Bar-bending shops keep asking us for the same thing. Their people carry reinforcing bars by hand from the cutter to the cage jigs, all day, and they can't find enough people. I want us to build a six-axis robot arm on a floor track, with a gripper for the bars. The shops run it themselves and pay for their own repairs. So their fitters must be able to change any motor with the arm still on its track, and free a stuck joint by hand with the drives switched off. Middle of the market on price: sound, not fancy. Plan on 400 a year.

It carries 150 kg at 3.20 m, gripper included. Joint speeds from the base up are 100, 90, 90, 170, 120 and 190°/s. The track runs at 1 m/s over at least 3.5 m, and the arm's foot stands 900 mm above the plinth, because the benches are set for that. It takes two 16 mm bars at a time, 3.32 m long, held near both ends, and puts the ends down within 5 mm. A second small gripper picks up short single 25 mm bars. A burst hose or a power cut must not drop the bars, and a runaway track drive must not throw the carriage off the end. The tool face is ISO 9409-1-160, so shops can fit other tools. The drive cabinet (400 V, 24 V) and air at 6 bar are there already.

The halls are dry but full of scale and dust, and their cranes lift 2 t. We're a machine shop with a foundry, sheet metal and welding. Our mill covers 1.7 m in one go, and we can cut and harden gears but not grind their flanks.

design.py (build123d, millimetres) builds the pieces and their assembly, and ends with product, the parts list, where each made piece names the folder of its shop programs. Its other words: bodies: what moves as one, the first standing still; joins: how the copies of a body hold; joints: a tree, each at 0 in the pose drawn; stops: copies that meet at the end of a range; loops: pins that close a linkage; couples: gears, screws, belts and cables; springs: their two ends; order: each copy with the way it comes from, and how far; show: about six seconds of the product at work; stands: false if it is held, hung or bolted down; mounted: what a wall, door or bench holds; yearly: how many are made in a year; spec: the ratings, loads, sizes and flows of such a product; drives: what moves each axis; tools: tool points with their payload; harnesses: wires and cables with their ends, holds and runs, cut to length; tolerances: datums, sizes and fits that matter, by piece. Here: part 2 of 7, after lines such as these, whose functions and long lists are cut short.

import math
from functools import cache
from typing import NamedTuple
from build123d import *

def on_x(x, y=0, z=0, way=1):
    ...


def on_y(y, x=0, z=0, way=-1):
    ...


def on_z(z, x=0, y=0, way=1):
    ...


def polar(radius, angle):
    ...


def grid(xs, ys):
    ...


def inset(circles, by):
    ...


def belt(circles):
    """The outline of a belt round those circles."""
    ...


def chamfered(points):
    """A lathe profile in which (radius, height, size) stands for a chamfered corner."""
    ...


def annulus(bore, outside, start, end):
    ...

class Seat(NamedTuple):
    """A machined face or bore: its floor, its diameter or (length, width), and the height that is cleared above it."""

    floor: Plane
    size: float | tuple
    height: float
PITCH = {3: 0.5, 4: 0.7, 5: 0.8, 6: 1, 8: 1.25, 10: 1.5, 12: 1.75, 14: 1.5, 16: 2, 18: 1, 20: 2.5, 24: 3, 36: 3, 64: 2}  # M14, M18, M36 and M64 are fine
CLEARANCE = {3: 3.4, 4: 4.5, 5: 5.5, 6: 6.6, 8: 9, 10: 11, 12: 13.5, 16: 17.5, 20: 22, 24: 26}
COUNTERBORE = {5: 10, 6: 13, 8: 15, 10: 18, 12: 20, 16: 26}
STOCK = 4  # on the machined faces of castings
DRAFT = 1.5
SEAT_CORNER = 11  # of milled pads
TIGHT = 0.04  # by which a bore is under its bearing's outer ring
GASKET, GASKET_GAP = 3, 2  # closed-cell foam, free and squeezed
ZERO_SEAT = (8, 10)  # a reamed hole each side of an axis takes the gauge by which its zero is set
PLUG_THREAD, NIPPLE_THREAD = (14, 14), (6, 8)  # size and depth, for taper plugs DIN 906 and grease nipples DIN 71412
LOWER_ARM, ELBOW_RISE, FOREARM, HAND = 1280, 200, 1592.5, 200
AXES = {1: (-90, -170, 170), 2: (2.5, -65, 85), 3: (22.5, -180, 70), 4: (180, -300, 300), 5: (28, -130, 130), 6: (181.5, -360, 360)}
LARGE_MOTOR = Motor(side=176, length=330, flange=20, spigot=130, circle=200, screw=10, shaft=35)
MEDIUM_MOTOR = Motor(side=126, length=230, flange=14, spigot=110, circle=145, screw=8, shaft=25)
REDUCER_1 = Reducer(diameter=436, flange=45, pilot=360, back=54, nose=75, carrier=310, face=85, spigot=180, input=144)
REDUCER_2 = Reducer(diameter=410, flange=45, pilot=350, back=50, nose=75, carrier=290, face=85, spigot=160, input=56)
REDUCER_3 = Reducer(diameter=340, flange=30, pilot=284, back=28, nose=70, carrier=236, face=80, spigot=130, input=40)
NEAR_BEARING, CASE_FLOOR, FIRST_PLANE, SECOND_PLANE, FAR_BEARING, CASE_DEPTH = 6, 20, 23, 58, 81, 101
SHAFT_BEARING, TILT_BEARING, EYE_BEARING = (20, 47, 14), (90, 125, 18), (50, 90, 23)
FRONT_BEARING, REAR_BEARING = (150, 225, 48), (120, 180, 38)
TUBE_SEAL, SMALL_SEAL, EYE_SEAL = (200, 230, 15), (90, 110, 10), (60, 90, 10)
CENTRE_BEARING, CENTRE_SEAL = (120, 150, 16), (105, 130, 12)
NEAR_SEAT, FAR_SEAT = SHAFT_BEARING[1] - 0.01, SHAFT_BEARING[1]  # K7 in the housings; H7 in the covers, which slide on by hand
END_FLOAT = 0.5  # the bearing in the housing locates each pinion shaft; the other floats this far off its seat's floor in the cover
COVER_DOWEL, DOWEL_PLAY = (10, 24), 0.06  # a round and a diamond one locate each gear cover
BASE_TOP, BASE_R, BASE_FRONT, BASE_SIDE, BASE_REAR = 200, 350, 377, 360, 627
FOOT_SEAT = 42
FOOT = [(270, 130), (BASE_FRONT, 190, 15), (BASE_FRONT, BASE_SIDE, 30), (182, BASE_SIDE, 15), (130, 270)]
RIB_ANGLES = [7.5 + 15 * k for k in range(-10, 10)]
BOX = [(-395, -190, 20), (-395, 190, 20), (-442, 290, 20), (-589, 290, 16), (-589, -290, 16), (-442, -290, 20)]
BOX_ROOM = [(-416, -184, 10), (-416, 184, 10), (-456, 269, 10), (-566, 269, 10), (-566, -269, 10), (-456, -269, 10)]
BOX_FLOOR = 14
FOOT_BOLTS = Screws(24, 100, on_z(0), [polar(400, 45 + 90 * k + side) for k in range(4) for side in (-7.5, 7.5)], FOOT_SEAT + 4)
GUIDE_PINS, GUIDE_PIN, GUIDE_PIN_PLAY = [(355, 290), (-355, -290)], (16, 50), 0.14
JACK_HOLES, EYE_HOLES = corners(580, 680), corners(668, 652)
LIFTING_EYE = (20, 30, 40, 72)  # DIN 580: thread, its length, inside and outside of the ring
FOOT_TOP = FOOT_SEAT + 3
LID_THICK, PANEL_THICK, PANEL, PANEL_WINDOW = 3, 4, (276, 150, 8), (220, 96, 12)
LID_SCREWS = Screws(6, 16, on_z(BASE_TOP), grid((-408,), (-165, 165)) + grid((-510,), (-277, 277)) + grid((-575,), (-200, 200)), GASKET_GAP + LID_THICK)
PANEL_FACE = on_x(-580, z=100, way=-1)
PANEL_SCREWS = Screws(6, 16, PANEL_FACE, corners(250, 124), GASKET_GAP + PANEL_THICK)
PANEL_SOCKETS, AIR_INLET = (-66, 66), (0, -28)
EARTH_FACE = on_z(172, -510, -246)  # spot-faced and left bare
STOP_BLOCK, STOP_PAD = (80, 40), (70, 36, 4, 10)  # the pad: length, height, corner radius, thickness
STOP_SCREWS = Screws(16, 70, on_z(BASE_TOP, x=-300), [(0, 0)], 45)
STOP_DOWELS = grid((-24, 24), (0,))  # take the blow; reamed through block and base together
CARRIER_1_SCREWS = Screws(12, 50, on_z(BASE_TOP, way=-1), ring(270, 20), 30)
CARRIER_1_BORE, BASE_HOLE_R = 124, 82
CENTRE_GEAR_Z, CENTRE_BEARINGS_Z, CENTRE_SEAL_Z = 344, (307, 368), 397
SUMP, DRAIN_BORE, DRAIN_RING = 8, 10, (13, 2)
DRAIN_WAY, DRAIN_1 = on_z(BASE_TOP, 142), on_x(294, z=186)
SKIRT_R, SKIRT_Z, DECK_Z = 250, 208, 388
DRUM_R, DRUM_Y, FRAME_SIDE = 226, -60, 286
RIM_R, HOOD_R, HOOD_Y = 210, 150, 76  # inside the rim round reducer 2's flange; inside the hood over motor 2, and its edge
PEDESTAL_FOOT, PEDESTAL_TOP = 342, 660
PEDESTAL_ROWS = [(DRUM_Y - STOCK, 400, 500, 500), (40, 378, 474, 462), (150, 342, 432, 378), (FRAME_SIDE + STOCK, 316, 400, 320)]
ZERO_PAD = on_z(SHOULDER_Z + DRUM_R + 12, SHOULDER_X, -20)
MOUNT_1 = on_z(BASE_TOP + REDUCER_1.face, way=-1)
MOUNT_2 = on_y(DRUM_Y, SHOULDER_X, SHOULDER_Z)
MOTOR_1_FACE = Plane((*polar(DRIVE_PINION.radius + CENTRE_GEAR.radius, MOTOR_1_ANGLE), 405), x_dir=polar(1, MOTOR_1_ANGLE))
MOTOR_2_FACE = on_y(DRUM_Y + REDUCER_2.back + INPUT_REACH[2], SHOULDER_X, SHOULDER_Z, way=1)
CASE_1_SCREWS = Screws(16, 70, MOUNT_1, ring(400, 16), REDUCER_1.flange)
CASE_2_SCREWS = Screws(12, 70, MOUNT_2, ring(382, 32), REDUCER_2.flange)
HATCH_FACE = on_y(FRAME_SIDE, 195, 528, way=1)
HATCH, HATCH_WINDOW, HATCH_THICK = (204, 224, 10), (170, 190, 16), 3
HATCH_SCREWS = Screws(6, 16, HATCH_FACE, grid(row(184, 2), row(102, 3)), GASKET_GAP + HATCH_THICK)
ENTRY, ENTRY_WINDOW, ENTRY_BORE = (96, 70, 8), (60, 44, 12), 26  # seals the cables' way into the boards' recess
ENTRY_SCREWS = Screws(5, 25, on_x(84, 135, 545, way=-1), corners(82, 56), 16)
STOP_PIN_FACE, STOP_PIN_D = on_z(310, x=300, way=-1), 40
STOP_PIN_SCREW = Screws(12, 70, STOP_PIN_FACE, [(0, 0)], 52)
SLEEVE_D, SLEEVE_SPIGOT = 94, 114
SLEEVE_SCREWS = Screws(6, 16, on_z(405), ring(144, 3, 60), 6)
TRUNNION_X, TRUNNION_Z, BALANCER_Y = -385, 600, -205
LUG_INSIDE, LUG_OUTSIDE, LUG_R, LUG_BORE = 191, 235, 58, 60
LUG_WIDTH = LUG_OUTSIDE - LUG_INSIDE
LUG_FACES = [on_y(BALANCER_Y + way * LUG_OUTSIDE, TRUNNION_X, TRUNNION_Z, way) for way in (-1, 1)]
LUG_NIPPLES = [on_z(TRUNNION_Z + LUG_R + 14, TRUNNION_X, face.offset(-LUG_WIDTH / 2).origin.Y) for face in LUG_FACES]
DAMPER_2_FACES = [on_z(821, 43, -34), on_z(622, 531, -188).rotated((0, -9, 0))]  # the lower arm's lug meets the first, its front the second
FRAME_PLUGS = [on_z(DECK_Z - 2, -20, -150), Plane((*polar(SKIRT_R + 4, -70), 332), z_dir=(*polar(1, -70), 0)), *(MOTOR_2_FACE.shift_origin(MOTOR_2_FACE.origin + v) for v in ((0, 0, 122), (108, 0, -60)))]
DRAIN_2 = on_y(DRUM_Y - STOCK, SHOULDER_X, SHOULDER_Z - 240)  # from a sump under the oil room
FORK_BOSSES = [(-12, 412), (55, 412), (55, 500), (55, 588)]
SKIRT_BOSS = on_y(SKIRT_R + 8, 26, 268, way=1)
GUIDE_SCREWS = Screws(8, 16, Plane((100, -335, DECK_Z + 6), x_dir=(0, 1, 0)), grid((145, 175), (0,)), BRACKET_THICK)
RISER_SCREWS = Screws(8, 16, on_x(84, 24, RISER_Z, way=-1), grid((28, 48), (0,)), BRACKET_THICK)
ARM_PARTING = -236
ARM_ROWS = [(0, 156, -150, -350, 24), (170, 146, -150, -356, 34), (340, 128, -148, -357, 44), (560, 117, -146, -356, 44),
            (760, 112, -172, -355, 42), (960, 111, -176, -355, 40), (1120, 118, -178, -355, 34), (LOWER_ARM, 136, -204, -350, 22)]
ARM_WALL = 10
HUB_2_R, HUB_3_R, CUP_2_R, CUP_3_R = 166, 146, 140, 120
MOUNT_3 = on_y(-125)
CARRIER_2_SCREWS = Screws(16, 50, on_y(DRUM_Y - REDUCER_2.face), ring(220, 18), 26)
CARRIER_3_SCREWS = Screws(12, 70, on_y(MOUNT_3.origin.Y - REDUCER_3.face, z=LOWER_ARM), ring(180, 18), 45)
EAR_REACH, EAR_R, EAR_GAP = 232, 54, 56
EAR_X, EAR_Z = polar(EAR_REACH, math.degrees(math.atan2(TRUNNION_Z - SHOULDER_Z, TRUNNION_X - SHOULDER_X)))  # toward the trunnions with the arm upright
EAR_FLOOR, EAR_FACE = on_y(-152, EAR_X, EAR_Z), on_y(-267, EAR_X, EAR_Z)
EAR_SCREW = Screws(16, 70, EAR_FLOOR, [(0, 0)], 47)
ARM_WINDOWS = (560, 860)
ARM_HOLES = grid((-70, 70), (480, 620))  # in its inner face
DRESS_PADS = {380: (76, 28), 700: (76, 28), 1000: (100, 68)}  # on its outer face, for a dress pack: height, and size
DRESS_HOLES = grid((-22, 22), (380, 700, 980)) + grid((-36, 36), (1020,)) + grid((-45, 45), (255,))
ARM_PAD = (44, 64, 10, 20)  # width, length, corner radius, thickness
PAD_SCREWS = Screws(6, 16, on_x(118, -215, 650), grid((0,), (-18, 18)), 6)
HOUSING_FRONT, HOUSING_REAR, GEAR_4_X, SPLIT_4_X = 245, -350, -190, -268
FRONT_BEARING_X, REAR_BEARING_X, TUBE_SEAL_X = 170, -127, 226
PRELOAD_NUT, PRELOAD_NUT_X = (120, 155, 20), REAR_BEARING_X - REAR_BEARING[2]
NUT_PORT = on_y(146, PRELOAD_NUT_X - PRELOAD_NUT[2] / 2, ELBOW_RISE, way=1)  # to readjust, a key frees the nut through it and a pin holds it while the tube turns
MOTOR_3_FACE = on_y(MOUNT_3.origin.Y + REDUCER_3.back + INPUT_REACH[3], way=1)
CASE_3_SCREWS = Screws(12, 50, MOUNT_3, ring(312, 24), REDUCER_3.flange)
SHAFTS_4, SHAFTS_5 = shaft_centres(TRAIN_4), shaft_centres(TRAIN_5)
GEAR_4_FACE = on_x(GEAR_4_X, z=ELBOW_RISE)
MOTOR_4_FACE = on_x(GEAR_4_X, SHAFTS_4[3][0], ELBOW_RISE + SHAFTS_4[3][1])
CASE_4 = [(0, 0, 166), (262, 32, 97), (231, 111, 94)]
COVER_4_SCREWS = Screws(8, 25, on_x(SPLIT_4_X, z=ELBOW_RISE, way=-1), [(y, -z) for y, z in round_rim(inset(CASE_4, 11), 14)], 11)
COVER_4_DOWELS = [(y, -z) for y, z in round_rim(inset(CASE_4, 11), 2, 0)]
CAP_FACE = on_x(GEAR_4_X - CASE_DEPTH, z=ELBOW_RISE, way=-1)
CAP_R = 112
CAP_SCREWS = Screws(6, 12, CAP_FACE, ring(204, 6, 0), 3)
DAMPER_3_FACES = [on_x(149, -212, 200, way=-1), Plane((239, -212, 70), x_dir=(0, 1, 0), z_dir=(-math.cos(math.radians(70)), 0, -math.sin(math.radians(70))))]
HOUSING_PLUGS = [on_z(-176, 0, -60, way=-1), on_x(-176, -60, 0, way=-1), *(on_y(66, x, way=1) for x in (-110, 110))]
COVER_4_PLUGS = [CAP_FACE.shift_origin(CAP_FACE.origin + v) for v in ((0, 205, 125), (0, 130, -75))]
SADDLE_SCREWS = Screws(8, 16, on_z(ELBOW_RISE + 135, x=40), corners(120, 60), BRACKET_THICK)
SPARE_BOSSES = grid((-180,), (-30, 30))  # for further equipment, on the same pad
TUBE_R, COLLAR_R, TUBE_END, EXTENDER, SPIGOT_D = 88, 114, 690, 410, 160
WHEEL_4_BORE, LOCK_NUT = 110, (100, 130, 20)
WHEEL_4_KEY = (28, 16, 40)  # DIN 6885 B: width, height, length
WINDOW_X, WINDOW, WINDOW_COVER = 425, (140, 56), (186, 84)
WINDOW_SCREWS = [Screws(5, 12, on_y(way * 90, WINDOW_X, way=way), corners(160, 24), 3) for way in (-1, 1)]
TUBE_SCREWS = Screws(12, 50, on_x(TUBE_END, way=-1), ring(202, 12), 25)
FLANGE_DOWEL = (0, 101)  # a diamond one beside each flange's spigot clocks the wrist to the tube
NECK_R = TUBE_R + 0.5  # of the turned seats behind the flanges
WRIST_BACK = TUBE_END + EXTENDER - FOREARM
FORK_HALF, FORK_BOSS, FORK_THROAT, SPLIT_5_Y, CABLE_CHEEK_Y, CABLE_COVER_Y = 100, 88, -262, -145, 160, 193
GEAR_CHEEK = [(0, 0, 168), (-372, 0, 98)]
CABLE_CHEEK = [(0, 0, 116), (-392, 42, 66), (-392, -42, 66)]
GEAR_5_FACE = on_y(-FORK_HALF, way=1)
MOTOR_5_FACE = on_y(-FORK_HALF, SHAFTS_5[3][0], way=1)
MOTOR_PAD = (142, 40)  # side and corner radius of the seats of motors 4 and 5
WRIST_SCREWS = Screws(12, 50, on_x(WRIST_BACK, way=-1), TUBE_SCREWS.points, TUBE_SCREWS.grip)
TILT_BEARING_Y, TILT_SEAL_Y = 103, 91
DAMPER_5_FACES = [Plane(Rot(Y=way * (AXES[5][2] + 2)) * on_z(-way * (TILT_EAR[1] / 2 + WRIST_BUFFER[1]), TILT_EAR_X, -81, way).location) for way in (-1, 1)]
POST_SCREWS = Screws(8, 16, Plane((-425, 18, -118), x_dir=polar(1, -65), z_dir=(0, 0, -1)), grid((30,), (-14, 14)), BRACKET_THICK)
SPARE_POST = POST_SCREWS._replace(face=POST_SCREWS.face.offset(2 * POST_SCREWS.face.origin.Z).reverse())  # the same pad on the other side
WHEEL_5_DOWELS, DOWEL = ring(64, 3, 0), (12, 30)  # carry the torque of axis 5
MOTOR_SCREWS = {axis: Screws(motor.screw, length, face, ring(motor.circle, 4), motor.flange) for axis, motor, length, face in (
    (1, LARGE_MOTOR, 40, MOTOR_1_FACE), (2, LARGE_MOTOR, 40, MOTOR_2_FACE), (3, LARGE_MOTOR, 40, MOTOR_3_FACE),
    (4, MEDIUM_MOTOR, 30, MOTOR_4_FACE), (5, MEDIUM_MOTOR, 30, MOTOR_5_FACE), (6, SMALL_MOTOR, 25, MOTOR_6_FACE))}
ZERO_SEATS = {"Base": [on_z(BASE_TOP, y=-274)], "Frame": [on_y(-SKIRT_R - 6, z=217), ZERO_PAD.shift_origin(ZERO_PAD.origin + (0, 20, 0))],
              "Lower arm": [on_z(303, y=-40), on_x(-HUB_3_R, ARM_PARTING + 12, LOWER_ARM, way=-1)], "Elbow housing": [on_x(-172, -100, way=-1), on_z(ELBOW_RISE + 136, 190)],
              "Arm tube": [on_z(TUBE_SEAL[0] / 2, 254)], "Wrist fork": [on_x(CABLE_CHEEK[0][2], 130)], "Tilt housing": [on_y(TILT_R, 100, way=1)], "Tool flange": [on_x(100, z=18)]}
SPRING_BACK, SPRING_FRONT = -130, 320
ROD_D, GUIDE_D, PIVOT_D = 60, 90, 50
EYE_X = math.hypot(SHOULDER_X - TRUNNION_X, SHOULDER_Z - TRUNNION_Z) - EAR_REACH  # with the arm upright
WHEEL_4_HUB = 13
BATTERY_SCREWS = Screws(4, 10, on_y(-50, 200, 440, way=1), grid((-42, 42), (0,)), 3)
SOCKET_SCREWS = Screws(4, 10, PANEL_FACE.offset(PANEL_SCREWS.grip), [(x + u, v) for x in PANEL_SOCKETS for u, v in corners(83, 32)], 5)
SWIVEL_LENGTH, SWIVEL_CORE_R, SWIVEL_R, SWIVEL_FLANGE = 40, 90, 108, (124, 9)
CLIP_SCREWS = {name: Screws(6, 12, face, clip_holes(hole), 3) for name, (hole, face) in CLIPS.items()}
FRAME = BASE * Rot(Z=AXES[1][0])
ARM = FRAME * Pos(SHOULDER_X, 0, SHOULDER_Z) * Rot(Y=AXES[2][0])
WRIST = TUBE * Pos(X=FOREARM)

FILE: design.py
TILT = WRIST * Rot(Y=AXES[5][0])
SPINDLE = TILT * Rot(X=AXES[6][0])
FLANGE, SWIVEL = SPINDLE * Pos(X=HAND), TILT * Pos(X=HAND) * Rot(X=180)
TOOL = FLANGE * Pos(X=SWIVEL_LENGTH)
EAR_FROM_TRUNNION = (FRAME.inverse() * ARM * Pos(EAR_X, 0, EAR_Z)).position - Vector(TRUNNION_X, 0, TRUNNION_Z)
ROD_OUT = EAR_FROM_TRUNNION.length - EYE_X
BARREL = FRAME * Pos(TRUNNION_X, BALANCER_Y, TRUNNION_Z) * Rot(Y=-math.degrees(math.atan2(EAR_FROM_TRUNNION.Z, EAR_FROM_TRUNNION.X)))
ROD = BARREL * Pos(X=ROD_OUT)
SPRING_FITTED = SPRING_FRONT - SPRING_BACK - ROD_OUT


# ---------------------------------------------------------------- features that the pieces share

UP = (Align.CENTER, Align.CENTER, Align.MIN)
CUT = Mode.SUBTRACT


def outline(points):
    """A sketch through (x, y) or (x, y, corner radius)."""
    with BuildSketch() as sketch:
        with BuildLine():
            Polyline(*(p[:2] for p in points), close=True)
        make_face()
        for x, y, radius in (p for p in points if len(p) == 3):
            fillet(sketch.vertices().sort_by_distance((x, y, 0))[0], radius)
    return sketch.sketch


def hull(circles):
    with BuildSketch() as sketch:
        make_face(belt(circles))
    return sketch.sketch


def oblong(length, width, radius=0, at=(0, 0), angle=0):
    with BuildSketch() as sketch, Locations(Location(at, angle)):
        if 2 * radius >= width:
            SlotOverall(length, width)
        elif radius:
            RectangleRounded(length, width, radius)
        else:
            Rectangle(length, width)
    return sketch.sketch


def discs(diameter, points=((0, 0),)):
    with BuildSketch() as sketch, Locations(*points):
        Circle(diameter / 2)
    return sketch.sketch


def pad(plane, sketch, height, taper=0, mode=Mode.ADD):
    """Extrudes a sketch from a plane."""
    faces = [face if face.normal_at().Z > 0 else -face for face in sketch.faces()]
    return add(plane.location * extrude(faces, height, taper=taper, mode=Mode.PRIVATE), mode=mode)


def blend(sections, ruled=False, mode=Mode.ADD):
    """Lofts through (plane, sketch) pairs."""
    return loft([plane * sketch.face() for plane, sketch in sections], ruled=ruled, mode=mode)


def turned(profile, plane=Plane.XY, mode=Mode.ADD):
    """Revolves (radius, height) or (radius, height, corner radius) about the plane's normal."""
    return revolve(plane * (Plane.XZ * outline(profile).face()), Axis(plane.origin, plane.z_dir), mode=mode)


def rim(part, axis, end=-1):
    """The outer edges of the last (or first) flat face along an axis."""
    return part.faces().filter_by(axis).sort_by(axis)[end].outer_wire().edges()


def drilled(face, points, diameter, depth, above=0):
    """Holes from a face down into the metal."""
    return [Solid.make_cylinder(diameter / 2, depth + above, Plane(face.from_local_coords((x, y, above)), z_dir=-face.z_dir)) for x, y in points]


def thread_depth(joint):
    return math.ceil(joint.length - joint.grip + 1.5 * PITCH[joint.size])


def blind_thread(face, points, size, depth):
    return drilled(face, points, size, depth, 1) + drilled(face, points, round(size - PITCH[size], 1), depth + math.ceil(2.5 * PITCH[size]))


def passage(face, thread, depth):
    """A drilled way that is tapped from its mouth."""
    size, length = thread
    return drilled(face, [(0, 0)], size, length, 1) + drilled(face, [(0, 0)], size - PITCH[size], depth)


def tapped(*joints, through=0):
    """The threads of screwed joints: blind, or through a wall of that thickness."""
    holes = []
    for joint in joints:
        holes += drilled(joint.face, joint.points, joint.size, through, 1) if through else blind_thread(joint.face, joint.points, joint.size, thread_depth(joint))
    return holes


def cleared(joint, face=None, sunk=0):
    """The holes in the piece that a joint clamps, with counterbores if the heads are sunk."""
    seat = (face or joint.face).offset(joint.grip)
    holes = drilled(seat, joint.points, CLEARANCE[joint.size], joint.grip + 0.5, 0.5)
    return holes + (drilled(seat, joint.points, COUNTERBORE[joint.size], 0, sunk) if sunk else [])


def spot_faces(joint, height, diameter=None, face=None):
    seat = (face or joint.face).offset(joint.grip)
    return [Seat(seat.shift_origin(seat.from_local_coords(p)), diameter or COUNTERBORE[joint.size], height) for p in joint.points]


def bore(face, diameter, depth, above=STOCK + 2):
    return Seat(face.offset(-depth), diameter, depth + above)


def milled(seats):
    """What the cutters take away at machined faces and bores."""
    shapes = [oblong(*seat.size, SEAT_CORNER) if isinstance(seat.size, tuple) else discs(seat.size) for seat in seats]
    return [Solid.extrude(seat.floor * shape.face(), seat.floor.z_dir * seat.height) for seat, shape in zip(seats, shapes)]


def lead_ins(mouths):
    """1 mm chamfers at the mouths (face, diameter) of bores."""
    return [Solid.make_cone(diameter / 2 - 1, diameter / 2 + 1, 2, face.offset(-2)) for face, diameter in mouths]


def remove(tools):
    add(tools, mode=CUT)


def shaft_seats(gear_face, shafts, far):
    """Blind seats of the two pinion shafts' bearings, in the housing or (far) in its cover, each relieved under the inner ring."""
    floors = [(face.offset(-SHAFT_BEARING[2]), diameter) for face, diameter in shaft_mouths(gear_face, shafts, far)]
    return [seat for floor, diameter in floors for seat in (Seat(floor.offset(-END_FLOAT if far else 0), diameter, 18), Seat(floor.offset(-1), 36, 2))]


def shaft_mouths(gear_face, shafts, far):
    depth, way, diameter = (FAR_BEARING, 1, FAR_SEAT) if far else (CASE_FLOOR, -1, NEAR_SEAT)
    return [(Plane(gear_face.from_local_coords((*centre, -depth)), gear_face.x_dir, gear_face.z_dir * way), diameter) for centre in shafts[1:3]]


def dowel_holes(face, points):
    """Both halves of a cover dowel's hole, about the joint's face."""
    return drilled(face, points, COVER_DOWEL[0], COVER_DOWEL[1] / 2 + 1, COVER_DOWEL[1] / 2 + 2)


def flange_dowel(face):
    """Both halves of its hole, about the joint's face."""
    return drilled(face, [FLANGE_DOWEL], DOWEL[0], DOWEL[1] / 2 + 1, DOWEL[1] / 2 + 1)


def zero_seats(link):
    return [hole for face in ZERO_SEATS[link] for hole in drilled(face, [(0, 0)], *ZERO_SEAT, 1)]


def gasket(outside, window, joint):
    with BuildPart() as sheet:
        pad(Plane.XY, outside, GASKET)
        pad(Plane.XY, window, GASKET, mode=CUT)
        remove(cleared(joint, Plane.XY))
    return sheet.part


# ---------------------------------------------------------------- base

DRAIN_RECESS = 0.75 * DRAIN_RING[1]
BASE_SEATS = [
    Seat(on_z(0, x=-105, way=-1), (1060, 800), 10), Seat(on_z(BASE_TOP, x=-140), (980, 680), 10),
    bore(on_z(BASE_TOP), 180, 8), Seat(CARRIER_1_SCREWS.face.offset(CARRIER_1_SCREWS.grip), 304, 8),
    *spot_faces(FOOT_BOLTS._replace(grip=FOOT_SEAT), 8, 50), Seat(EARTH_FACE, 26, 6), bore(DRAIN_WAY, DRAIN_RING[0] + 2 * DRAIN_RING[1], DRAIN_RECESS)]
BASE_MOUTHS = [(on_z(BASE_TOP), 180)]


@cache
def base_skin():
    sole, height = on_z(-STOCK), BASE_TOP + 2 * STOCK
    with BuildPart() as skin:
        pad(sole, outline(FOOT), FOOT_TOP + STOCK, taper=3)
        fillet(rim(skin, Axis.Z), 5)
        for angle in (29.5, 60.5):
            blend([(on_z(40), oblong(84, 26, 10, polar(358, angle), angle)), (on_z(132), oblong(30, 18, 8, polar(334, angle), angle))])
        mirror(about=Plane.XZ)
        mirror(about=Plane.YZ)
        turned([(0, -STOCK), (BASE_R, -STOCK), (BASE_R - 5, 140, 14), (292, 176, 20), (288, BASE_TOP + STOCK), (0, BASE_TOP + STOCK)])
        with BuildPart(mode=Mode.PRIVATE) as rib:
            pad(on_z(130), oblong(72, 50, 14, (304, 0)), 62, taper=6)
            fillet(rim(rib, Axis.Z), 4)
        add([Rot(Z=angle) * rib.part for angle in RIB_ANGLES])
        pad(on_z(166), oblong(29, 28, 4, (DRAIN_1.origin.X - 14, 0)), 33, taper=DRAFT)  # boss of the drain plug
        pad(sole, oblong(200, 260, 20, (-335, 0)), height, taper=DRAFT)  # neck
        pad(sole, outline(BOX), height, taper=DRAFT)  # connector box
    return skin.part


@cache
def base_room():
    """The bell under the reducer, the cable tunnel and the inside of the connector box"""
    with BuildPart() as room:
        turned([(0, -10), (339, -10), (333, 124, 12), (268, 178, 12), (185, 180, 10), (165, 166, 10), (BASE_HOLE_R, 166), (BASE_HOLE_R, 210), (0, 210)])
        pad(on_z(152), oblong(130, 90, 20, (-305, 0)), 40, mode=CUT)  # metal under the stop block
        pad(on_z(169), oblong(150, 32, 8, (230, 0)), 20, mode=CUT)  # rib round the drain's gallery
        pad(on_x(-430, z=(BOX_FLOOR + 150) / 2), oblong(216, 150 - BOX_FLOOR, 16), 200)
        pad(on_z(BOX_FLOOR), outline(BOX_ROOM), 196)
        pad(EARTH_FACE.offset(-14), oblong(36, 60, 12, (0, -12)), 15, mode=CUT)  # ledge for the earth stud
        pad(PANEL_FACE.offset(-20), oblong(*PANEL_WINDOW), 35)
        pad(PANEL_FACE, oblong(290, 164, 11), 14)
    return room.part


def make_base():
    with BuildPart() as base:
        add(base_skin())
        remove(base_room())
        remove(milled(BASE_SEATS))
        remove(lead_ins(BASE_MOUTHS) + cleared(FOOT_BOLTS) + cleared(CARRIER_1_SCREWS) + tapped(LID_SCREWS, STOP_SCREWS) + tapped(PANEL_SCREWS, through=16)
               + drilled(on_z(50), GUIDE_PINS, GUIDE_PIN[0], 51) + drilled(on_z(50), JACK_HOLES, 12, 51) + drilled(on_z(50), EYE_HOLES, LIFTING_EYE[0], 51) + zero_seats("Base")
               + drilled(STOP_SCREWS.face, STOP_DOWELS, GUIDE_PIN[0], GUIDE_PIN[1] / 2 + 1, 1) + tapped(CLIP_SCREWS["base"], through=20) + drilled(EARTH_FACE, [(0, 0)], 6, 20, 1)
               + passage(DRAIN_1, PLUG_THREAD, DRAIN_1.origin.X - DRAIN_WAY.origin.X + 8) + drilled(DRAIN_WAY, [(0, 0)], DRAIN_BORE, 18)
               + blind_thread(on_z(192), [polar(312, angle) for angle in RIB_ANGLES], 12, 20))  # for further stops, in 15 degree steps
    return base.part


def lid_corners(*rear):
    half = [(-398, 186, 10), (-444, 288, 10), *rear]
    return half + [(x, -y, r) for x, y, r in reversed(half)]


LID, LID_GASKET = lid_corners((-592, 288, 10), (-BASE_REAR, 250, 10)), lid_corners((-585, 288, 10))


def make_base_lid():
    return plate(outline(LID), LID_THICK, cleared(LID_SCREWS, Plane.XY))


def make_lid_gasket():
    return gasket(outline(LID_GASKET), outline(BOX_ROOM), LID_SCREWS)


def make_connector_plate():
    with BuildPart() as plate:
        pad(Plane.XY, oblong(*PANEL), PANEL_THICK)
        for x in PANEL_SOCKETS:
            pad(Plane.XY, oblong(61, 36, 2, (x, 0)), PANEL_THICK, mode=CUT)  # cut-out of a size 10 B bulkhead housing
        remove(drilled(on_z(PANEL_THICK), SOCKET_SCREWS.points, SOCKET_SCREWS.size, 5) + drilled(on_z(PANEL_THICK), [AIR_INLET], 14.5, 5))
        remove(cleared(PANEL_SCREWS, Plane.XY))
    return plate.part


def make_panel_gasket():
    return gasket(oblong(*PANEL), oblong(*PANEL_WINDOW), PANEL_SCREWS)


def make_stop_block():
    return plate(oblong(*STOP_BLOCK), STOP_SCREWS.grip, cleared(STOP_SCREWS, Plane.XY) + drilled(on_z(0, way=-1), STOP_DOWELS, GUIDE_PIN[0], STOP_SCREWS.grip))


def make_stop_pad():
    return plate(oblong(*STOP_PAD[:3]), STOP_PAD[3])


# ---------------------------------------------------------------- frame

GUIDE_BOSS = GUIDE_SCREWS.face.shift_origin(GUIDE_SCREWS.face.from_local_coords((160, 0)))
CEILING = on_z(370, way=-1)  # of the oil room, with the seats of the centre gear's upper bearing and of the centre tube's seal
CENTRE_DEPTH = CENTRE_BEARINGS_Z[1] + CENTRE_BEARING[2] - CEILING.origin.Z
FRAME_SEATS = [
    Seat(MOUNT_1, 444, 8), bore(MOUNT_1, REDUCER_1.pilot, 22), Seat(STOP_PIN_FACE, STOP_PIN_D, 65),
    Seat(MOUNT_2, REDUCER_2.diameter + 4, 10), bore(MOUNT_2, REDUCER_2.pilot, 22),
    Seat(MOTOR_1_FACE, 250, 10), bore(MOTOR_1_FACE, LARGE_MOTOR.spigot, 12),
    Seat(MOTOR_2_FACE, (186, 186), 8), bore(MOTOR_2_FACE, LARGE_MOTOR.spigot, 12),
    bore(CEILING, CENTRE_BEARING[1], CENTRE_DEPTH), bore(CEILING, 138, CENTRE_DEPTH + 1), Seat(on_z(CENTRE_SEAL_Z, way=-1), CENTRE_SEAL[1], 20),
    Seat(SLEEVE_SCREWS.face.offset(0.5).reverse(), SLEEVE_SPIGOT, 20), Seat(HATCH_FACE, (HATCH[0] + 6, HATCH[1] + 6), 10),
    *(Seat(face, 84, 10) for face in LUG_FACES), *(bore(face, LUG_BORE, 46) for face in LUG_FACES),
    *(Seat(face, 26, 8) for face in FRAME_PLUGS if abs(face.z_dir.X) < 0.01), Seat(GUIDE_BOSS, (96, 66), 6)]
FRAME_MOUTHS = [(MOUNT_1, REDUCER_1.pilot), (CEILING, CENTRE_BEARING[1]), (MOUNT_2, REDUCER_2.pilot), (MOTOR_1_FACE, LARGE_MOTOR.spigot), (MOTOR_2_FACE, LARGE_MOTOR.spigot),
                *((face, LUG_BORE) for face in LUG_FACES)]


def pedestal_section(y, knee_x, knee_z, top_x):
    return on_y(y), outline([(-88, PEDESTAL_FOOT, 36), (258, PEDESTAL_FOOT, 30), (knee_x, knee_z, 60), (top_x, PEDESTAL_TOP, 14), (62, PEDESTAL_TOP, 14)])


def recess_section(y, knee_x, knee_z, top_x, wall=14):
    return on_y(y), outline(chamfered([(98, 392, 7), (284, 392), (knee_x - wall, knee_z + 12), (top_x - wall - 6, PEDESTAL_TOP - 12, 9), (98, PEDESTAL_TOP - 12, 7)]))


def shoulder():
    """The cheek of axis 2: a rim round the reducer that domes in to a hood over the motor, on a swept pedestal with a wing behind it."""
    rim_face, edge, floor = REDUCER_2.flange, DRUM_Y - HOOD_Y, DRUM_Y - MOTOR_2_FACE.origin.Y - STOCK
    with BuildPart() as part:
        blend([pedestal_section(*section) for section in PEDESTAL_ROWS])
        blend([(on_z(PEDESTAL_TOP - 8), oblong(48, 284, 12, (112, 142))), (on_z(866), oblong(32, 76, 12, (156, 14)))])  # wing
        turned([(0, STOCK), (RIM_R, STOCK), (RIM_R + 1, rim_face), (DRUM_R - 2, rim_face, 6), (DRUM_R, -56, 110), (HOOD_R + 16, edge, 12), (HOOD_R + 3, edge),
                (HOOD_R, edge + 3), (HOOD_R - 3, floor - 5), (HOOD_R - 8, floor), (0, floor)], MOUNT_2)
        pad(on_z(330, -116, 262).rotated((11, 0, 0)), oblong(400, 500, 30, (0, -250)), 640, mode=CUT)  # room for motor 1 and the cables
    return part.part

@cache
def frame_skin():
    with BuildPart() as skin:
        turned([(0, SKIRT_Z), (SKIRT_R + 4, SKIRT_Z), (SKIRT_R + 6, SKIRT_Z + 2), (SKIRT_R + 6, 226), (SKIRT_R, 234), (SKIRT_R, DECK_Z, 14), (0, DECK_Z)])
        add(shoulder())
        turned([(0, -92), (70, -92, 20), (121, -60, 20), (121, STOCK), (0, STOCK)], MOTOR_1_FACE)
        # horns that carry the balancer and the front damper: (height, length, width, x, y)
        right = [(262, 110, 70, -105, -165), (325, 170, 120, -160, -222), (395, 170, 106, -232, -328), (470, 140, 62, -310, -402), (540, 114, 44, -364, -417), (600, 100, 38, TRUNNION_X, -418)]
        left = [(262, 70, 56, -200, 4), (335, 130, 56, -215, 4), (400, 170, 50, -240, 2), (470, 140, 44, -308, 6), (540, 112, 40, -364, 8), (600, 100, 38, TRUNNION_X, 8)]
        front = [(300, 60, 130, 180, -70), (355, 96, 200, 222, -92), (415, 116, 170, 300, -115), (470, 112, 160, 384, -124), (520, 100, 140, 452, -142), (570, 80, 90, 508, -172)]
        octagon = lambda length, width: outline(chamfered([(u * length / 2, v * width / 2, 12) for u, v in ((-1, -1), (1, -1), (1, 1), (-1, 1))]))
        for horn in (right, left):
            blend([(on_z(z), oblong(length, width, 15, (x, y))) for z, length, width, x, y in horn])
        blend([*((on_z(z, x, y), octagon(length, width)) for z, length, width, x, y in front), (DAMPER_2_FACES[1], octagon(64, 62))])
        for face, nipple in zip(LUG_FACES, LUG_NIPPLES):
            turned([(0, -LUG_WIDTH), (LUG_R - 2, -LUG_WIDTH), (LUG_R, 2 - LUG_WIDTH), (LUG_R, 3, 5), (0, 3)], face)
            pad(nipple.offset(-20), discs(26), 20, taper=8)
        pad(on_z(250), oblong(110, 72, 36, (281, 0)), 190)  # boss of the stop pin
        turned([(0, DECK_Z - 2), (90, DECK_Z - 2), (84, SLEEVE_SCREWS.face.origin.Z), (0, SLEEVE_SCREWS.face.origin.Z)])  # boss of the centre seal
        lug, seat = DAMPER_2_FACES[0], oblong(110, 50, 10, (29, 0))
        blend([(lug.offset(-90), oblong(40, 44, 10, (82, 0))), (lug.offset(-24), seat), (lug, seat)], ruled=True)
        pad(ZERO_PAD.offset(-50), oblong(104, 84, 20), 50, taper=8)  # calibration pad
        pad(on_y(FRAME_SIDE - 4, way=1), discs(40, [(x, -z) for x, z in FORK_BOSSES]), 16, taper=8)
        pad(GUIDE_BOSS.offset(-10), oblong(70, 44, 12), 13, taper=8)
        for face in (FRAME_PLUGS[1], SKIRT_BOSS):
            pad(face.offset(-15), discs(36), 15, taper=6)
    return skin.part


@cache
def frame_room():
    """The oil rooms of axes 1 and 2 and the recess for the boards"""
    with BuildPart() as room:
        turned(chamfered([(0, 200), (239, 200), (237, 281, 4), (176, 281), (176, 324), (237, 324, 5), (237, CEILING.origin.Z, 5), (71, CEILING.origin.Z),
                          (71, 380), (61, 380), (61, 393), (53, 393), (53, 412), (0, 412)]))
        turned([(0, -70), (72, -70, 8), (96, -50, 6), (96, -38), (61, -38), (61, 10), (0, 10)], MOTOR_1_FACE)
        turned(chamfered([(0, 10), (171, 10), (171, -38), (206, -39, 5), (194, -69, 6), (113, -69), (109, -55), (61, -55), (61, -95), (0, -95)]), MOUNT_2)
        pad(DRAIN_2.offset(-66), oblong(64, 28, 14, (0, 20), 90), 20)  # sump
        with BuildPart():
            blend([recess_section(*section) for section in PEDESTAL_ROWS])
            pad(on_z(380, 300, 110), oblong(500, 320), 300, mode=Mode.INTERSECT)
            turned([(0, 0), (222, 0), (216, -83, 24), (0, -83)], MOUNT_2, mode=CUT)
            pad(DRAIN_2.offset(-78), oblong(88, 52, 26, (0, 20), 90), 78, mode=CUT)
        pad(HATCH_FACE.offset(-20), oblong(*HATCH_WINDOW), 30)
        pad(ENTRY_SCREWS.face.offset(-26), oblong(*ENTRY_WINDOW), 40)
    return room.part


def make_frame():
    with BuildPart() as frame:
        add(frame_skin())
        remove(frame_room())
        remove(milled(FRAME_SEATS))
        remove(lead_ins(FRAME_MOUTHS) + tapped(CASE_1_SCREWS, CASE_2_SCREWS, MOTOR_SCREWS[1], MOTOR_SCREWS[2], STOP_PIN_SCREW, SLEEVE_SCREWS) + tapped(BATTERY_SCREWS, through=15)
               + tapped(HATCH_SCREWS, GUIDE_SCREWS, RISER_SCREWS, through=19) + drilled(ENTRY_SCREWS.face, ENTRY_SCREWS.points, ENTRY_SCREWS.size, 17, 3) + zero_seats("Frame")
               + [hole for face in FRAME_PLUGS for hole in drilled(face, [(0, 0)], 14, 40, 1)] + passage(DRAIN_2, PLUG_THREAD, 50)
               + [hole for face in LUG_NIPPLES for hole in passage(face, NIPPLE_THREAD, 44)]
               + [hole for face in DAMPER_2_FACES for hole in blind_thread(face, [(0, 0)], 10, 18)]
               + blind_thread(on_y(FRAME_SIDE + 12, way=1), [(x, -z) for x, z in FORK_BOSSES], 20, 26) + blind_thread(SKIRT_BOSS, [(0, 0)], 10, 12))
    return frame.part


# ---------------------------------------------------------------- lower arm

ARM_FACES = [on_y(joint.face.origin.Y, z=joint.face.origin.Z, way=1) for joint in (CARRIER_2_SCREWS, CARRIER_3_SCREWS)]
ARM_SEATS = [
    Seat(ARM_FACES[0], 358, 26), Seat(ARM_FACES[1], 300, 34), bore(ARM_FACES[0], 160, 8), bore(ARM_FACES[1], 130, 8),
    Seat(CARRIER_2_SCREWS.face.offset(CARRIER_2_SCREWS.grip), 246, 6), Seat(CARRIER_3_SCREWS.face.offset(CARRIER_3_SCREWS.grip), 204, 6),
    Seat(EAR_FACE, 80, 8), Seat(EAR_FLOOR.offset(28), 60, 92), Seat(EAR_FLOOR, PIVOT_D, 30)]
ARM_MOUTHS = [(ARM_FACES[0], 160), (ARM_FACES[1], 130), (EAR_FACE, 60)]


def arm_section(height, half, inner, outer, bevel, wall=0):
    """A box section with bevelled outer corners, drafted both ways from the parting."""
    half, inner, outer, bevel = half - wall, inner - wall, outer + wall, bevel - wall / 2
    side = [(half - bevel - 3, outer, 22), (half - 3, outer + bevel, 22), (half, ARM_PARTING), (half - 3, inner, 16)]
    return on_z(height), outline(side + [(-p[0], *p[1:]) for p in reversed(side)])


@cache
def lower_arm_skin():
    with BuildPart() as skin:
        blend([arm_section(*section) for section in ARM_ROWS])
        for radius, face in zip((HUB_2_R, HUB_3_R), ARM_FACES):
            inner = -face.origin.Y - STOCK
            turned([(0, inner), (radius - 3, inner), (radius, -ARM_PARTING), (radius - 4, 353), (0, 353)], on_y(0, z=face.origin.Z))
        # the outer face falls away toward both ends, so the cups open wide for the cables
        pad(on_x(-200), outline([(-240, -200), (-362, 210), (-400, 210), (-400, -200)]), 400, mode=CUT)
        pad(on_x(-200), outline([(-360, LOWER_ARM - 170), (-292, LOWER_ARM + 170), (-400, LOWER_ARM + 170), (-400, LOWER_ARM - 170)]), 400, mode=CUT)
        ear = hull([(EAR_X, EAR_Z, EAR_R), (-70, -60, 80), (-90, 70, 50)])
        for start, thick in ((BALANCER_Y + EAR_GAP / 2 + 54, 54), (BALANCER_Y - EAR_GAP / 2, 37)):
            with BuildPart() as cheek:
                pad(on_y(start), ear, thick)
                fillet(rim(cheek, Axis.Y, 0) + rim(cheek, Axis.Y), 6)
        pad(EAR_FLOOR.offset(20), discs(58), 11)
        pad(on_y(-156, way=1), outline([(-42, -247, 8), (-69, -303, 8), (59, -303, 8), (54, -247, 8)]), 144, taper=1.2)  # meets the rear damper of axis 2
        pad(PAD_SCREWS.face.offset(-14), oblong(56, 76, 12), 14, taper=10)
        for z, size in DRESS_PADS.items():
            pad(on_y(-350, z=z), oblong(*size, 14), 11, taper=15)
        pad(on_y(-348, 50, 735), discs(26), 13, taper=15)  # round boss beside the middle pad
    return skin.part


@cache
def lower_arm_room():
    with BuildPart() as room:
        rows = [(70, 118, -170, -312, 24), (190, 132, -158, -346, 34), *ARM_ROWS[2:6], (1090, 112, -200, -353, 34), (1150, 100, -205, -346, 34)]
        blend([arm_section(*section, ARM_WALL) for section in rows])
        pad(on_z(1130, y=-292), oblong(140, 68, 24), 90)
        for radius, joint in ((CUP_2_R, CARRIER_2_SCREWS), (CUP_3_R, CARRIER_3_SCREWS)):
            turned([(0, 3), (radius, 3, 10), (radius + 6, 362 + joint.face.origin.Y - joint.grip), (0, 362 + joint.face.origin.Y - joint.grip)], joint.face.offset(joint.grip))
        for z in ARM_WINDOWS:
            pad(on_y(-350, 12, z, way=1), oblong(90, 40, 12), 14, taper=15, mode=CUT)  # boss for a cable clip
            pad(on_y(-138, z=z), oblong(120, 66, 33, angle=90), 70)
    return room.part


def make_arm_pad():
    return plate(oblong(*ARM_PAD[:3]), ARM_PAD[3], cleared(PAD_SCREWS, Plane.XY, sunk=17))


def make_lower_arm():
    with BuildPart() as arm:
        add(lower_arm_skin())
        remove(lower_arm_room())
        remove(milled(ARM_SEATS))
        remove(lead_ins(ARM_MOUTHS) + cleared(CARRIER_2_SCREWS) + cleared(CARRIER_3_SCREWS) + tapped(EAR_SCREW, through=32)
               + tapped(PAD_SCREWS, CLIP_SCREWS["arm low"], CLIP_SCREWS["arm high"], through=26) + drilled(on_y(-361), DRESS_HOLES, 8, 24, 1)
               + drilled(on_y(-175), ARM_HOLES, 22, 40) + zero_seats("Lower arm"))
    return arm.part


# ---------------------------------------------------------------- elbow housing

HOUSING_NOSE, HOUSING_SPLIT = on_x(HOUSING_FRONT, z=ELBOW_RISE), COVER_4_SCREWS.face
HOUSING_SEATS = [
    Seat(MOUNT_3, 350, 14), bore(MOUNT_3, REDUCER_3.pilot, 30), Seat(MOTOR_3_FACE, (186, 186), 10), bore(MOTOR_3_FACE, LARGE_MOTOR.spigot, 12),
    Seat(HOUSING_NOSE, 290, 10), bore(HOUSING_NOSE, TUBE_SEAL[1], HOUSING_FRONT - TUBE_SEAL_X), bore(HOUSING_NOSE, FRONT_BEARING[1] - TIGHT, HOUSING_FRONT - FRONT_BEARING_X),
    Seat(on_x(SPLIT_4_X, 96, ELBOW_RISE + 12, way=-1), (580, 410), 10), Seat(on_x(REAR_BEARING_X, z=ELBOW_RISE, way=-1), REAR_BEARING[1] - TIGHT, 50),
    Seat(MOTOR_4_FACE.reverse().offset(-STOCK - 1), MEDIUM_MOTOR.spigot, 30), *shaft_seats(GEAR_4_FACE, SHAFTS_4, far=False)]
HOUSING_MOUTHS = [(MOUNT_3, REDUCER_3.pilot), (MOTOR_3_FACE, LARGE_MOTOR.spigot), (HOUSING_NOSE, TUBE_SEAL[1]), *shaft_mouths(GEAR_4_FACE, SHAFTS_4, far=False)]


def motor_pad(face):
    """The raised seat of motor 4 or 5."""
    pad(face.offset(-8), oblong(MOTOR_PAD[0] - 4, MOTOR_PAD[0] - 4, MOTOR_PAD[1]), 11)


def back_facing(face):
    return [Solid.extrude(face * oblong(MOTOR_PAD[0], *MOTOR_PAD).face(), face.z_dir * 4)]


@cache
def elbow_housing_skin():
    axis_4 = on_x(0, z=ELBOW_RISE)
    with BuildPart() as skin:
        pad(axis_4.offset(SPLIT_4_X - STOCK), hull(CASE_4), GEAR_4_X - 3 - SPLIT_4_X + STOCK)
        fillet(rim(skin, Axis.X), 16)
        motor_pad(MOTOR_4_FACE)
        pad(GEAR_4_FACE.offset(-6), discs(64, SHAFTS_4[1:3]), 8, taper=10)  # metal behind the pinion shafts' bearings
        turned([(0, -200), (148, -200), (124, -160, 40), (120, 110, 60), (136, 150, 30), (136, HOUSING_FRONT + STOCK), (0, HOUSING_FRONT + STOCK)], axis_4)
        turned([(0, 129), (171, 129), (175, 0, 0.5), (173, -22, 20), (134, -66, 12), (0, -66)], on_y(0))  # drum of axis 3
        for face in HOUSING_PLUGS[:2]:
            pad(face.offset(-12), discs(38), 12, taper=8)
        pad(NUT_PORT.offset(-26), discs(34), 26, taper=8)
        pad(SADDLE_SCREWS.face.offset(-30), oblong(310, 84, 12, (-65, 0)), 24, taper=8)
        pad(SADDLE_SCREWS.face.offset(-34), discs(36, SADDLE_SCREWS.points + SPARE_BOSSES), 34, taper=5)
        for name in ("left", "rear"):
            pad(CLIP_SCREWS[name].face.offset(-26), discs(30), 26, taper=8)
        pad(CLIP_SCREWS["conduit top"].face.offset(-52), oblong(56, 34, 17), 52, taper=5)
        with BuildPart() as horn:  # carries the dampers of axis 3
            face = DAMPER_3_FACES[1]
            heel, toe = (face.origin + face.y_dir * side for side in (-26, 26))
            pad(on_y(-70), outline([(149, 226, 6), (149, 172, 6), (204, 136, 50), (heel.X, heel.Z, 6), (toe.X, toe.Z, 6), (250, 150, 110), (190, 226, 24)]), 168)
            fillet(rim(horn, Axis.Y, 0), 5)
            pad(on_x(140), outline([(-182, 40), (-178, 120, 60), (-60, 140), (-60, 40)]), 130, mode=CUT)
    return skin.part


@cache
def elbow_housing_room():
    """The tube's tunnel, the gear case of axis 4 and the oil room of axis 3"""
    axis_4 = on_x(0, z=ELBOW_RISE)
    with BuildPart() as room:
        turned([(0, 135), (138, 135), (138, 88), (158, 82, 8), (158, -8, 12), (132, -30, 12), (61, -30), (61, -72), (0, -72)], on_y(0))
        turned(annulus(0, 228, -180, 180), axis_4, mode=CUT)
        turned([(0, -215), (94, -215), (94, PRELOAD_NUT_X), (86, PRELOAD_NUT_X), (86, REAR_BEARING_X - STOCK), (80, REAR_BEARING_X - STOCK), (80, REAR_BEARING_X + 15),
                (103, REAR_BEARING_X + 25), (103, FRONT_BEARING_X + STOCK), (108, FRONT_BEARING_X + STOCK), (108, 255), (0, 255)], axis_4)
        pad(GEAR_4_FACE.offset(-90), hull(inset(CASE_4, 22)), 90 - CASE_FLOOR)
    return room.part


def make_elbow_housing():
    with BuildPart() as housing:
        add(elbow_housing_skin())
        remove(elbow_housing_room())
        remove(milled(HOUSING_SEATS) + back_facing(MOTOR_4_FACE))
        remove(lead_ins(HOUSING_MOUTHS) + tapped(CASE_3_SCREWS, MOTOR_SCREWS[3], COVER_4_SCREWS, SADDLE_SCREWS) + tapped(MOTOR_SCREWS[4], *(CLIP_SCREWS[name] for name in ("elbow", "left", "rear", "conduit top")))
               + dowel_holes(HOUSING_SPLIT, COVER_4_DOWELS) + zero_seats("Elbow housing") + blind_thread(SADDLE_SCREWS.face, SPARE_BOSSES, 12, 16)
               + [hole for face in HOUSING_PLUGS for hole in drilled(face, [(0, 0)], 14, 40, 1)] + passage(NUT_PORT, (14, 16), 54)
               + [hole for face in DAMPER_3_FACES for hole in blind_thread(face, [(0, 0)], 10, 18)])
    return housing.part


COVER_4_SEATS = [
    Seat(on_x(SPLIT_4_X, 96, ELBOW_RISE + 12), (580, 410), 10), Seat(CAP_FACE, 2 * CAP_R + 4, 8), bore(CAP_FACE, SMALL_SEAL[1], 14), bore(CAP_FACE, 96, 24),
    *shaft_seats(GEAR_4_FACE, SHAFTS_4, far=True), *spot_faces(COVER_4_SCREWS, 16), *(Seat(face, 26, 6) for face in COVER_4_PLUGS)]
COVER_4_MOUTHS = [(CAP_FACE, SMALL_SEAL[1]), *shaft_mouths(GEAR_4_FACE, SHAFTS_4, far=True)]


@cache
def axis_4_cover_skin():
    with BuildPart() as skin:
        pad(HOUSING_SPLIT.offset(-STOCK), hull([(y, -z, r) for y, z, r in reversed(CASE_4)]), SPLIT_4_X - CAP_FACE.origin.X + STOCK + 3, taper=DRAFT)
        fillet(rim(skin, Axis.X, 0), 12)
    return skin.part


@cache
def axis_4_cover_room():
    with BuildPart() as room:
        pad(HOUSING_SPLIT.offset(-STOCK), hull([(y, -z, r - 22) for y, z, r in reversed(CASE_4)]), STOCK + 15, taper=5)
        fillet(rim(room, Axis.X, 0), 4)
        floor = HOUSING_SPLIT.offset(16).reverse()
        for diameter, centres in ((226, SHAFTS_4[:1]), (70, SHAFTS_4[1:3]), (36, [tuple(floor.to_local_coords(face.origin))[:2] for face in COVER_4_PLUGS])):
            pad(floor, discs(diameter, centres), 13, taper=10, mode=CUT)  # bosses
        pad(HOUSING_SPLIT.offset(-STOCK), discs(90), 40, taper=3)
    return room.part


def make_axis_4_cover():
    """Its milled face goes on with flange sealant"""
    with BuildPart() as cover:
        add(axis_4_cover_skin())
        remove(axis_4_cover_room())
        remove(milled(COVER_4_SEATS))
        remove(lead_ins(COVER_4_MOUTHS) + cleared(COVER_4_SCREWS) + dowel_holes(HOUSING_SPLIT, COVER_4_DOWELS) + tapped(CAP_SCREWS)
               + [hole for face in COVER_4_PLUGS for hole in drilled(face, [(0, 0)], 14, 24, 1)])
    return cover.part


CAP_HEIGHT, CAP_WALL = CAP_FACE.origin.X - HOUSING_REAR, 3


def cap_body(wall=0):
    """The cap's outside or inside, with a flute over each screw."""
    with BuildPart() as body:
        turned([(0, 0), (CAP_R - wall, 0), (CAP_R - 6 - wall, CAP_HEIGHT - wall, 14 - wall), (0, CAP_HEIGHT - wall)])
        flutes = [oblong(44 + 2 * wall, 22 + 2 * wall, 11 + wall, (1.1 * x, 1.1 * y), math.degrees(math.atan2(y, x))) for x, y in CAP_SCREWS.points]
        pad(on_z(CAP_HEIGHT, way=-1), Sketch() + flutes, CAP_HEIGHT - CAP_SCREWS.grip + wall, taper=DRAFT, mode=CUT)
        fillet([edge for edge in body.edges(Select.NEW) if edge.center().Z > CAP_SCREWS.grip + 1], 1.5 * CAP_WALL - wall)
    return body.part


def make_cable_cap():
    with BuildPart() as cap:
        add(cap_body())
        remove(cap_body(CAP_WALL))
        pad(on_y(120), outline([(-30, -1), (30, -1), (28, 51, 16), (-28, 51, 16)]), 40, mode=CUT)  # cable entry
        remove(cleared(CAP_SCREWS, Plane.XY))
    return cap.part


# ---------------------------------------------------------------- arm tube and extender

WHEEL_4_FRONT = GEAR_4_X - WHEEL_4_HUB
WHEEL_4_BACK = GEAR_4_X - FIRST_PLANE - 32
TUBE_TAIL, TUBE_THREAD_X, TUBE_RELIEF = CAP_FACE.origin.X + 1, -266, 97
PRELOAD_RELIEF = (117, PRELOAD_NUT_X - 2, PRELOAD_NUT_X + 2)  # diameter, from, to
KEYSEAT = WHEEL_4_KEY[2] + WHEEL_4_KEY[0]  # its round ends lie beyond the key's square ones
KEY_FLOOR = on_z(WHEEL_4_BORE / 2 - 10, x=(WHEEL_4_FRONT + WHEEL_4_BACK) / 2)
REAR_SEAT_R, FRONT_SEAT_R = (bearing[0] / 2 + 0.015 for bearing in (REAR_BEARING, FRONT_BEARING))  # m6
WHEEL_SEAT_R = WHEEL_4_BORE / 2 + 0.045  # s6: the wheel goes on hot against a shoulder, and its lock nut is tightened cold; the fit alone holds 3800 Nm
TUBE_JOURNALS = chamfered([  # seal land, lock nut's thread, wheel seat, preload nut's thread, both bearing seats and the front seal's land
    (0, TUBE_TAIL), (SMALL_SEAL[0] / 2, TUBE_TAIL, 1.5), (SMALL_SEAL[0] / 2, TUBE_THREAD_X), (LOCK_NUT[0] / 2, TUBE_THREAD_X, 1.5), (LOCK_NUT[0] / 2, WHEEL_4_BACK + 4),
    (WHEEL_SEAT_R, WHEEL_4_BACK + 4, 1), (WHEEL_SEAT_R, WHEEL_4_FRONT), (PRELOAD_NUT[0] / 2, WHEEL_4_FRONT, 1.5), (PRELOAD_NUT[0] / 2, PRELOAD_RELIEF[1]),
    (REAR_SEAT_R, PRELOAD_RELIEF[2]), (REAR_SEAT_R, REAR_BEARING_X + 15), (72, 160), (FRONT_SEAT_R, 166), (FRONT_SEAT_R, FRONT_BEARING_X + FRONT_BEARING[2]), (86, FRONT_BEARING_X + FRONT_BEARING[2]), (86, 222),
    (TUBE_SEAL[0] / 2, 222, 2), (TUBE_SEAL[0] / 2, 290), (0, 290)])[:-1]
TUBE_NECK, SPIGOT_R = TUBE_END - TUBE_SCREWS.grip, SPIGOT_D / 2 - 0.05
TUBE_BOSSES = [joint.face.shift_origin(joint.face.origin + (160, 0, 0)).offset(3) for joint in WINDOW_SCREWS]  # for a hose bracket
TUBE_SEATS = [*(Seat(joint.face, (230, 130), 8) for joint in WINDOW_SCREWS)]


def collar_cuts(face, back):
    """What the lathe takes from a flange that ends at face: its rim, its face round the spigot, and the screws' seat at back."""
    return chamfered([(0, face + 5), (SPIGOT_R, face + 5, 1), (SPIGOT_R, face), (COLLAR_R, face, 1), (COLLAR_R, back), (NECK_R, back),
                      (NECK_R, back - 12), (130, back - 12), (130, face + 20), (0, face + 20)])


@cache
def arm_tube_skin():
    with BuildPart() as skin:
        turned([(0, TUBE_TAIL - 4), (50, TUBE_TAIL - 2.5), (59, -245), (64, -207), (64, REAR_BEARING_X + 15), (79, 160), (80, 212), (104, 217), (104, 258, 4), (TUBE_R, 280, 20),
                (TUBE_R, TUBE_NECK - 5, 3), (COLLAR_R + 3, TUBE_NECK - 3), (COLLAR_R + 3, TUBE_END + 7), (0, TUBE_END + 10)], on_x(0))
        for joint in WINDOW_SCREWS:
            pad(joint.face.offset(-24), oblong(WINDOW_COVER[0] + 18, WINDOW_COVER[1] + 18, 40), 27, taper=14)
        for face in TUBE_BOSSES:
            pad(face.offset(-13), oblong(60, 34, 17), 13, taper=14)
    return skin.part


@cache
def arm_tube_room():
    with BuildPart() as room:
        turned([(0, -300), (35, -300), (35, -195), (46, REAR_BEARING_X + 5), (62, 215), (78, 275), (78, 640), (70, 665), (70, 705), (0, 705)], on_x(0))
        pad(on_y(98, WINDOW_X), oblong(*WINDOW, 24), 196)
    return room.part


def make_arm_tube():
    with BuildPart() as tube:
        add(arm_tube_skin())
        remove(arm_tube_room())
        turned(TUBE_JOURNALS + [(130, 290), (130, -310), (0, -310)], on_x(0), mode=CUT)
        turned(annulus(TUBE_RELIEF, 106, WHEEL_4_BACK, WHEEL_4_BACK + 4), on_x(0), mode=CUT)
        turned(annulus(PRELOAD_RELIEF[0], 126, *PRELOAD_RELIEF[1:]), on_x(0), mode=CUT)
        turned(collar_cuts(TUBE_END, TUBE_NECK), on_x(0), mode=CUT)
        pad(KEY_FLOOR, oblong(KEYSEAT, WHEEL_4_KEY[0], 14), 18, mode=CUT)
        remove(milled(TUBE_SEATS))
        remove(cleared(TUBE_SCREWS) + flange_dowel(TUBE_SCREWS.face) + tapped(*WINDOW_SCREWS, through=18) + zero_seats("Arm tube")
               + [hole for face in TUBE_BOSSES for hole in blind_thread(face, grid((-12, 12), (0,)), 6, 8)])
    return tube.part


EXTENDER_NECK = EXTENDER - WRIST_SCREWS.grip
EXTENDER_SOCKET = chamfered([(0, 6), (SPIGOT_D / 2, 6), (SPIGOT_D / 2, 0, 1), (COLLAR_R, 0, 1), (COLLAR_R, 50), (130, 50), (130, -20), (0, -20)])


@cache
def extender_skin():
    with BuildPart() as skin:
        turned([(0, -6), (COLLAR_R + 3, -3), (COLLAR_R + 3, 40), (100, 46, 6), (TUBE_R + 3, 70, 30), (TUBE_R, EXTENDER_NECK - 5, 3), (COLLAR_R + 3, EXTENDER_NECK - 3),
                (COLLAR_R + 3, EXTENDER + 7), (0, EXTENDER + 10)], on_x(0))
    return skin.part


@cache
def extender_room():
    with BuildPart() as room:
        turned([(0, -12), (72, -12), (72, 20), (81, 60), (78, 360), (70, 385), (70, 425), (0, 425)], on_x(0))
    return room.part


def make_extender():
    rear, front = (on_x(x, way=-1) for x in (0, EXTENDER))
    with BuildPart() as extender:
        add(extender_skin())
        remove(extender_room())
        turned(EXTENDER_SOCKET, on_x(0), mode=CUT)
        turned(collar_cuts(EXTENDER, EXTENDER_NECK), on_x(0), mode=CUT)
        remove(tapped(TUBE_SCREWS._replace(face=rear)) + cleared(WRIST_SCREWS, front) + flange_dowel(rear) + flange_dowel(front))
    return extender.part


# ---------------------------------------------------------------- wrist

WRIST_SEATS = [
    Seat(on_y(SPLIT_5_Y, x=-150), (700, 390), 10), Seat(on_y(CABLE_CHEEK_Y, x=-170, way=1), (630, 290), 10), Seat(WRIST_SCREWS.face, 250, 10), bore(WRIST_SCREWS.face, SPIGOT_D, 6),
    *(Seat(on_y(way * TILT_BEARING_Y, way=way), TILT_BEARING[1] - TIGHT, 22) for way in (-1, 1)), *(Seat(on_y(way * (FORK_BOSS - 1), way=way), SMALL_SEAL[1], 20) for way in (-1, 1)),
    Seat(MOTOR_5_FACE.reverse().offset(-STOCK - 1), MEDIUM_MOTOR.spigot, 30), *shaft_seats(GEAR_5_FACE, SHAFTS_5, far=False)]
WRIST_MOUTHS = [(WRIST_SCREWS.face, SPIGOT_D), *((on_y(way * (FORK_HALF + CASE_FLOOR), way=way), TILT_BEARING[1] - TIGHT) for way in (-1, 1)),
                *shaft_mouths(GEAR_5_FACE, SHAFTS_5, far=False)]

@cache
def wrist_fork_skin():
    with BuildPart() as skin:
        # sections of the body: (x, from y, to y, half height, corner radius)
        rows = [(-470, -104, 104, 104, 92), (-425, -126, 134, 108, 62), (-370, -136, 150, 112, 42), (-290, -138, 153, 113, 36), (-190, -136, 150, 108, 34)]
        blend([(on_x(x, (left + right) / 2), oblong(left - right, 2 * half, radius)) for x, right, left, half, radius in rows])
        pad(on_z(-150), oblong(400, 2 * FORK_HALF + 2, 46, (FORK_THROAT + 200, 0)), 300, mode=CUT)
        turned([(0, WRIST_BACK - STOCK), (COLLAR_R, WRIST_BACK - STOCK), (COLLAR_R, -450, 12), (96, -425), (0, -425)], on_x(0))
        for joint in (POST_SCREWS, SPARE_POST):
            pad(joint.face.offset(-22), oblong(64, 66, 16, (24, 0)), 22, taper=8)
        for way, circles, outer in ((-1, GEAR_CHEEK, -SPLIT_5_Y), (1, CABLE_CHEEK, CABLE_CHEEK_Y)):
            with BuildPart() as cheek:
                pad(on_y(way * FORK_HALF, way=way), hull(circles), outer + STOCK - FORK_HALF)
                fillet(rim(cheek, Axis.Y, 0 if way > 0 else -1), 14)
                turned([(0, FORK_BOSS), (68, FORK_BOSS, 3), (74, FORK_HALF + 1), (0, FORK_HALF + 1)], on_y(0, way=way))
        ends = [DAMPER_5_FACES[0].from_local_coords((x, 0)) for x in (-20, 22)]
        flank = [(ends[0].X, ends[0].Z), (ends[1].X, ends[1].Z, 3), (-184, ends[1].Z, 10)]
        pad(on_y(-60), outline(flank + [(p[0], -p[1], *p[2:]) for p in reversed(flank)]), FORK_HALF + 2 - 60)  # the buffers' wedge
    return skin.part
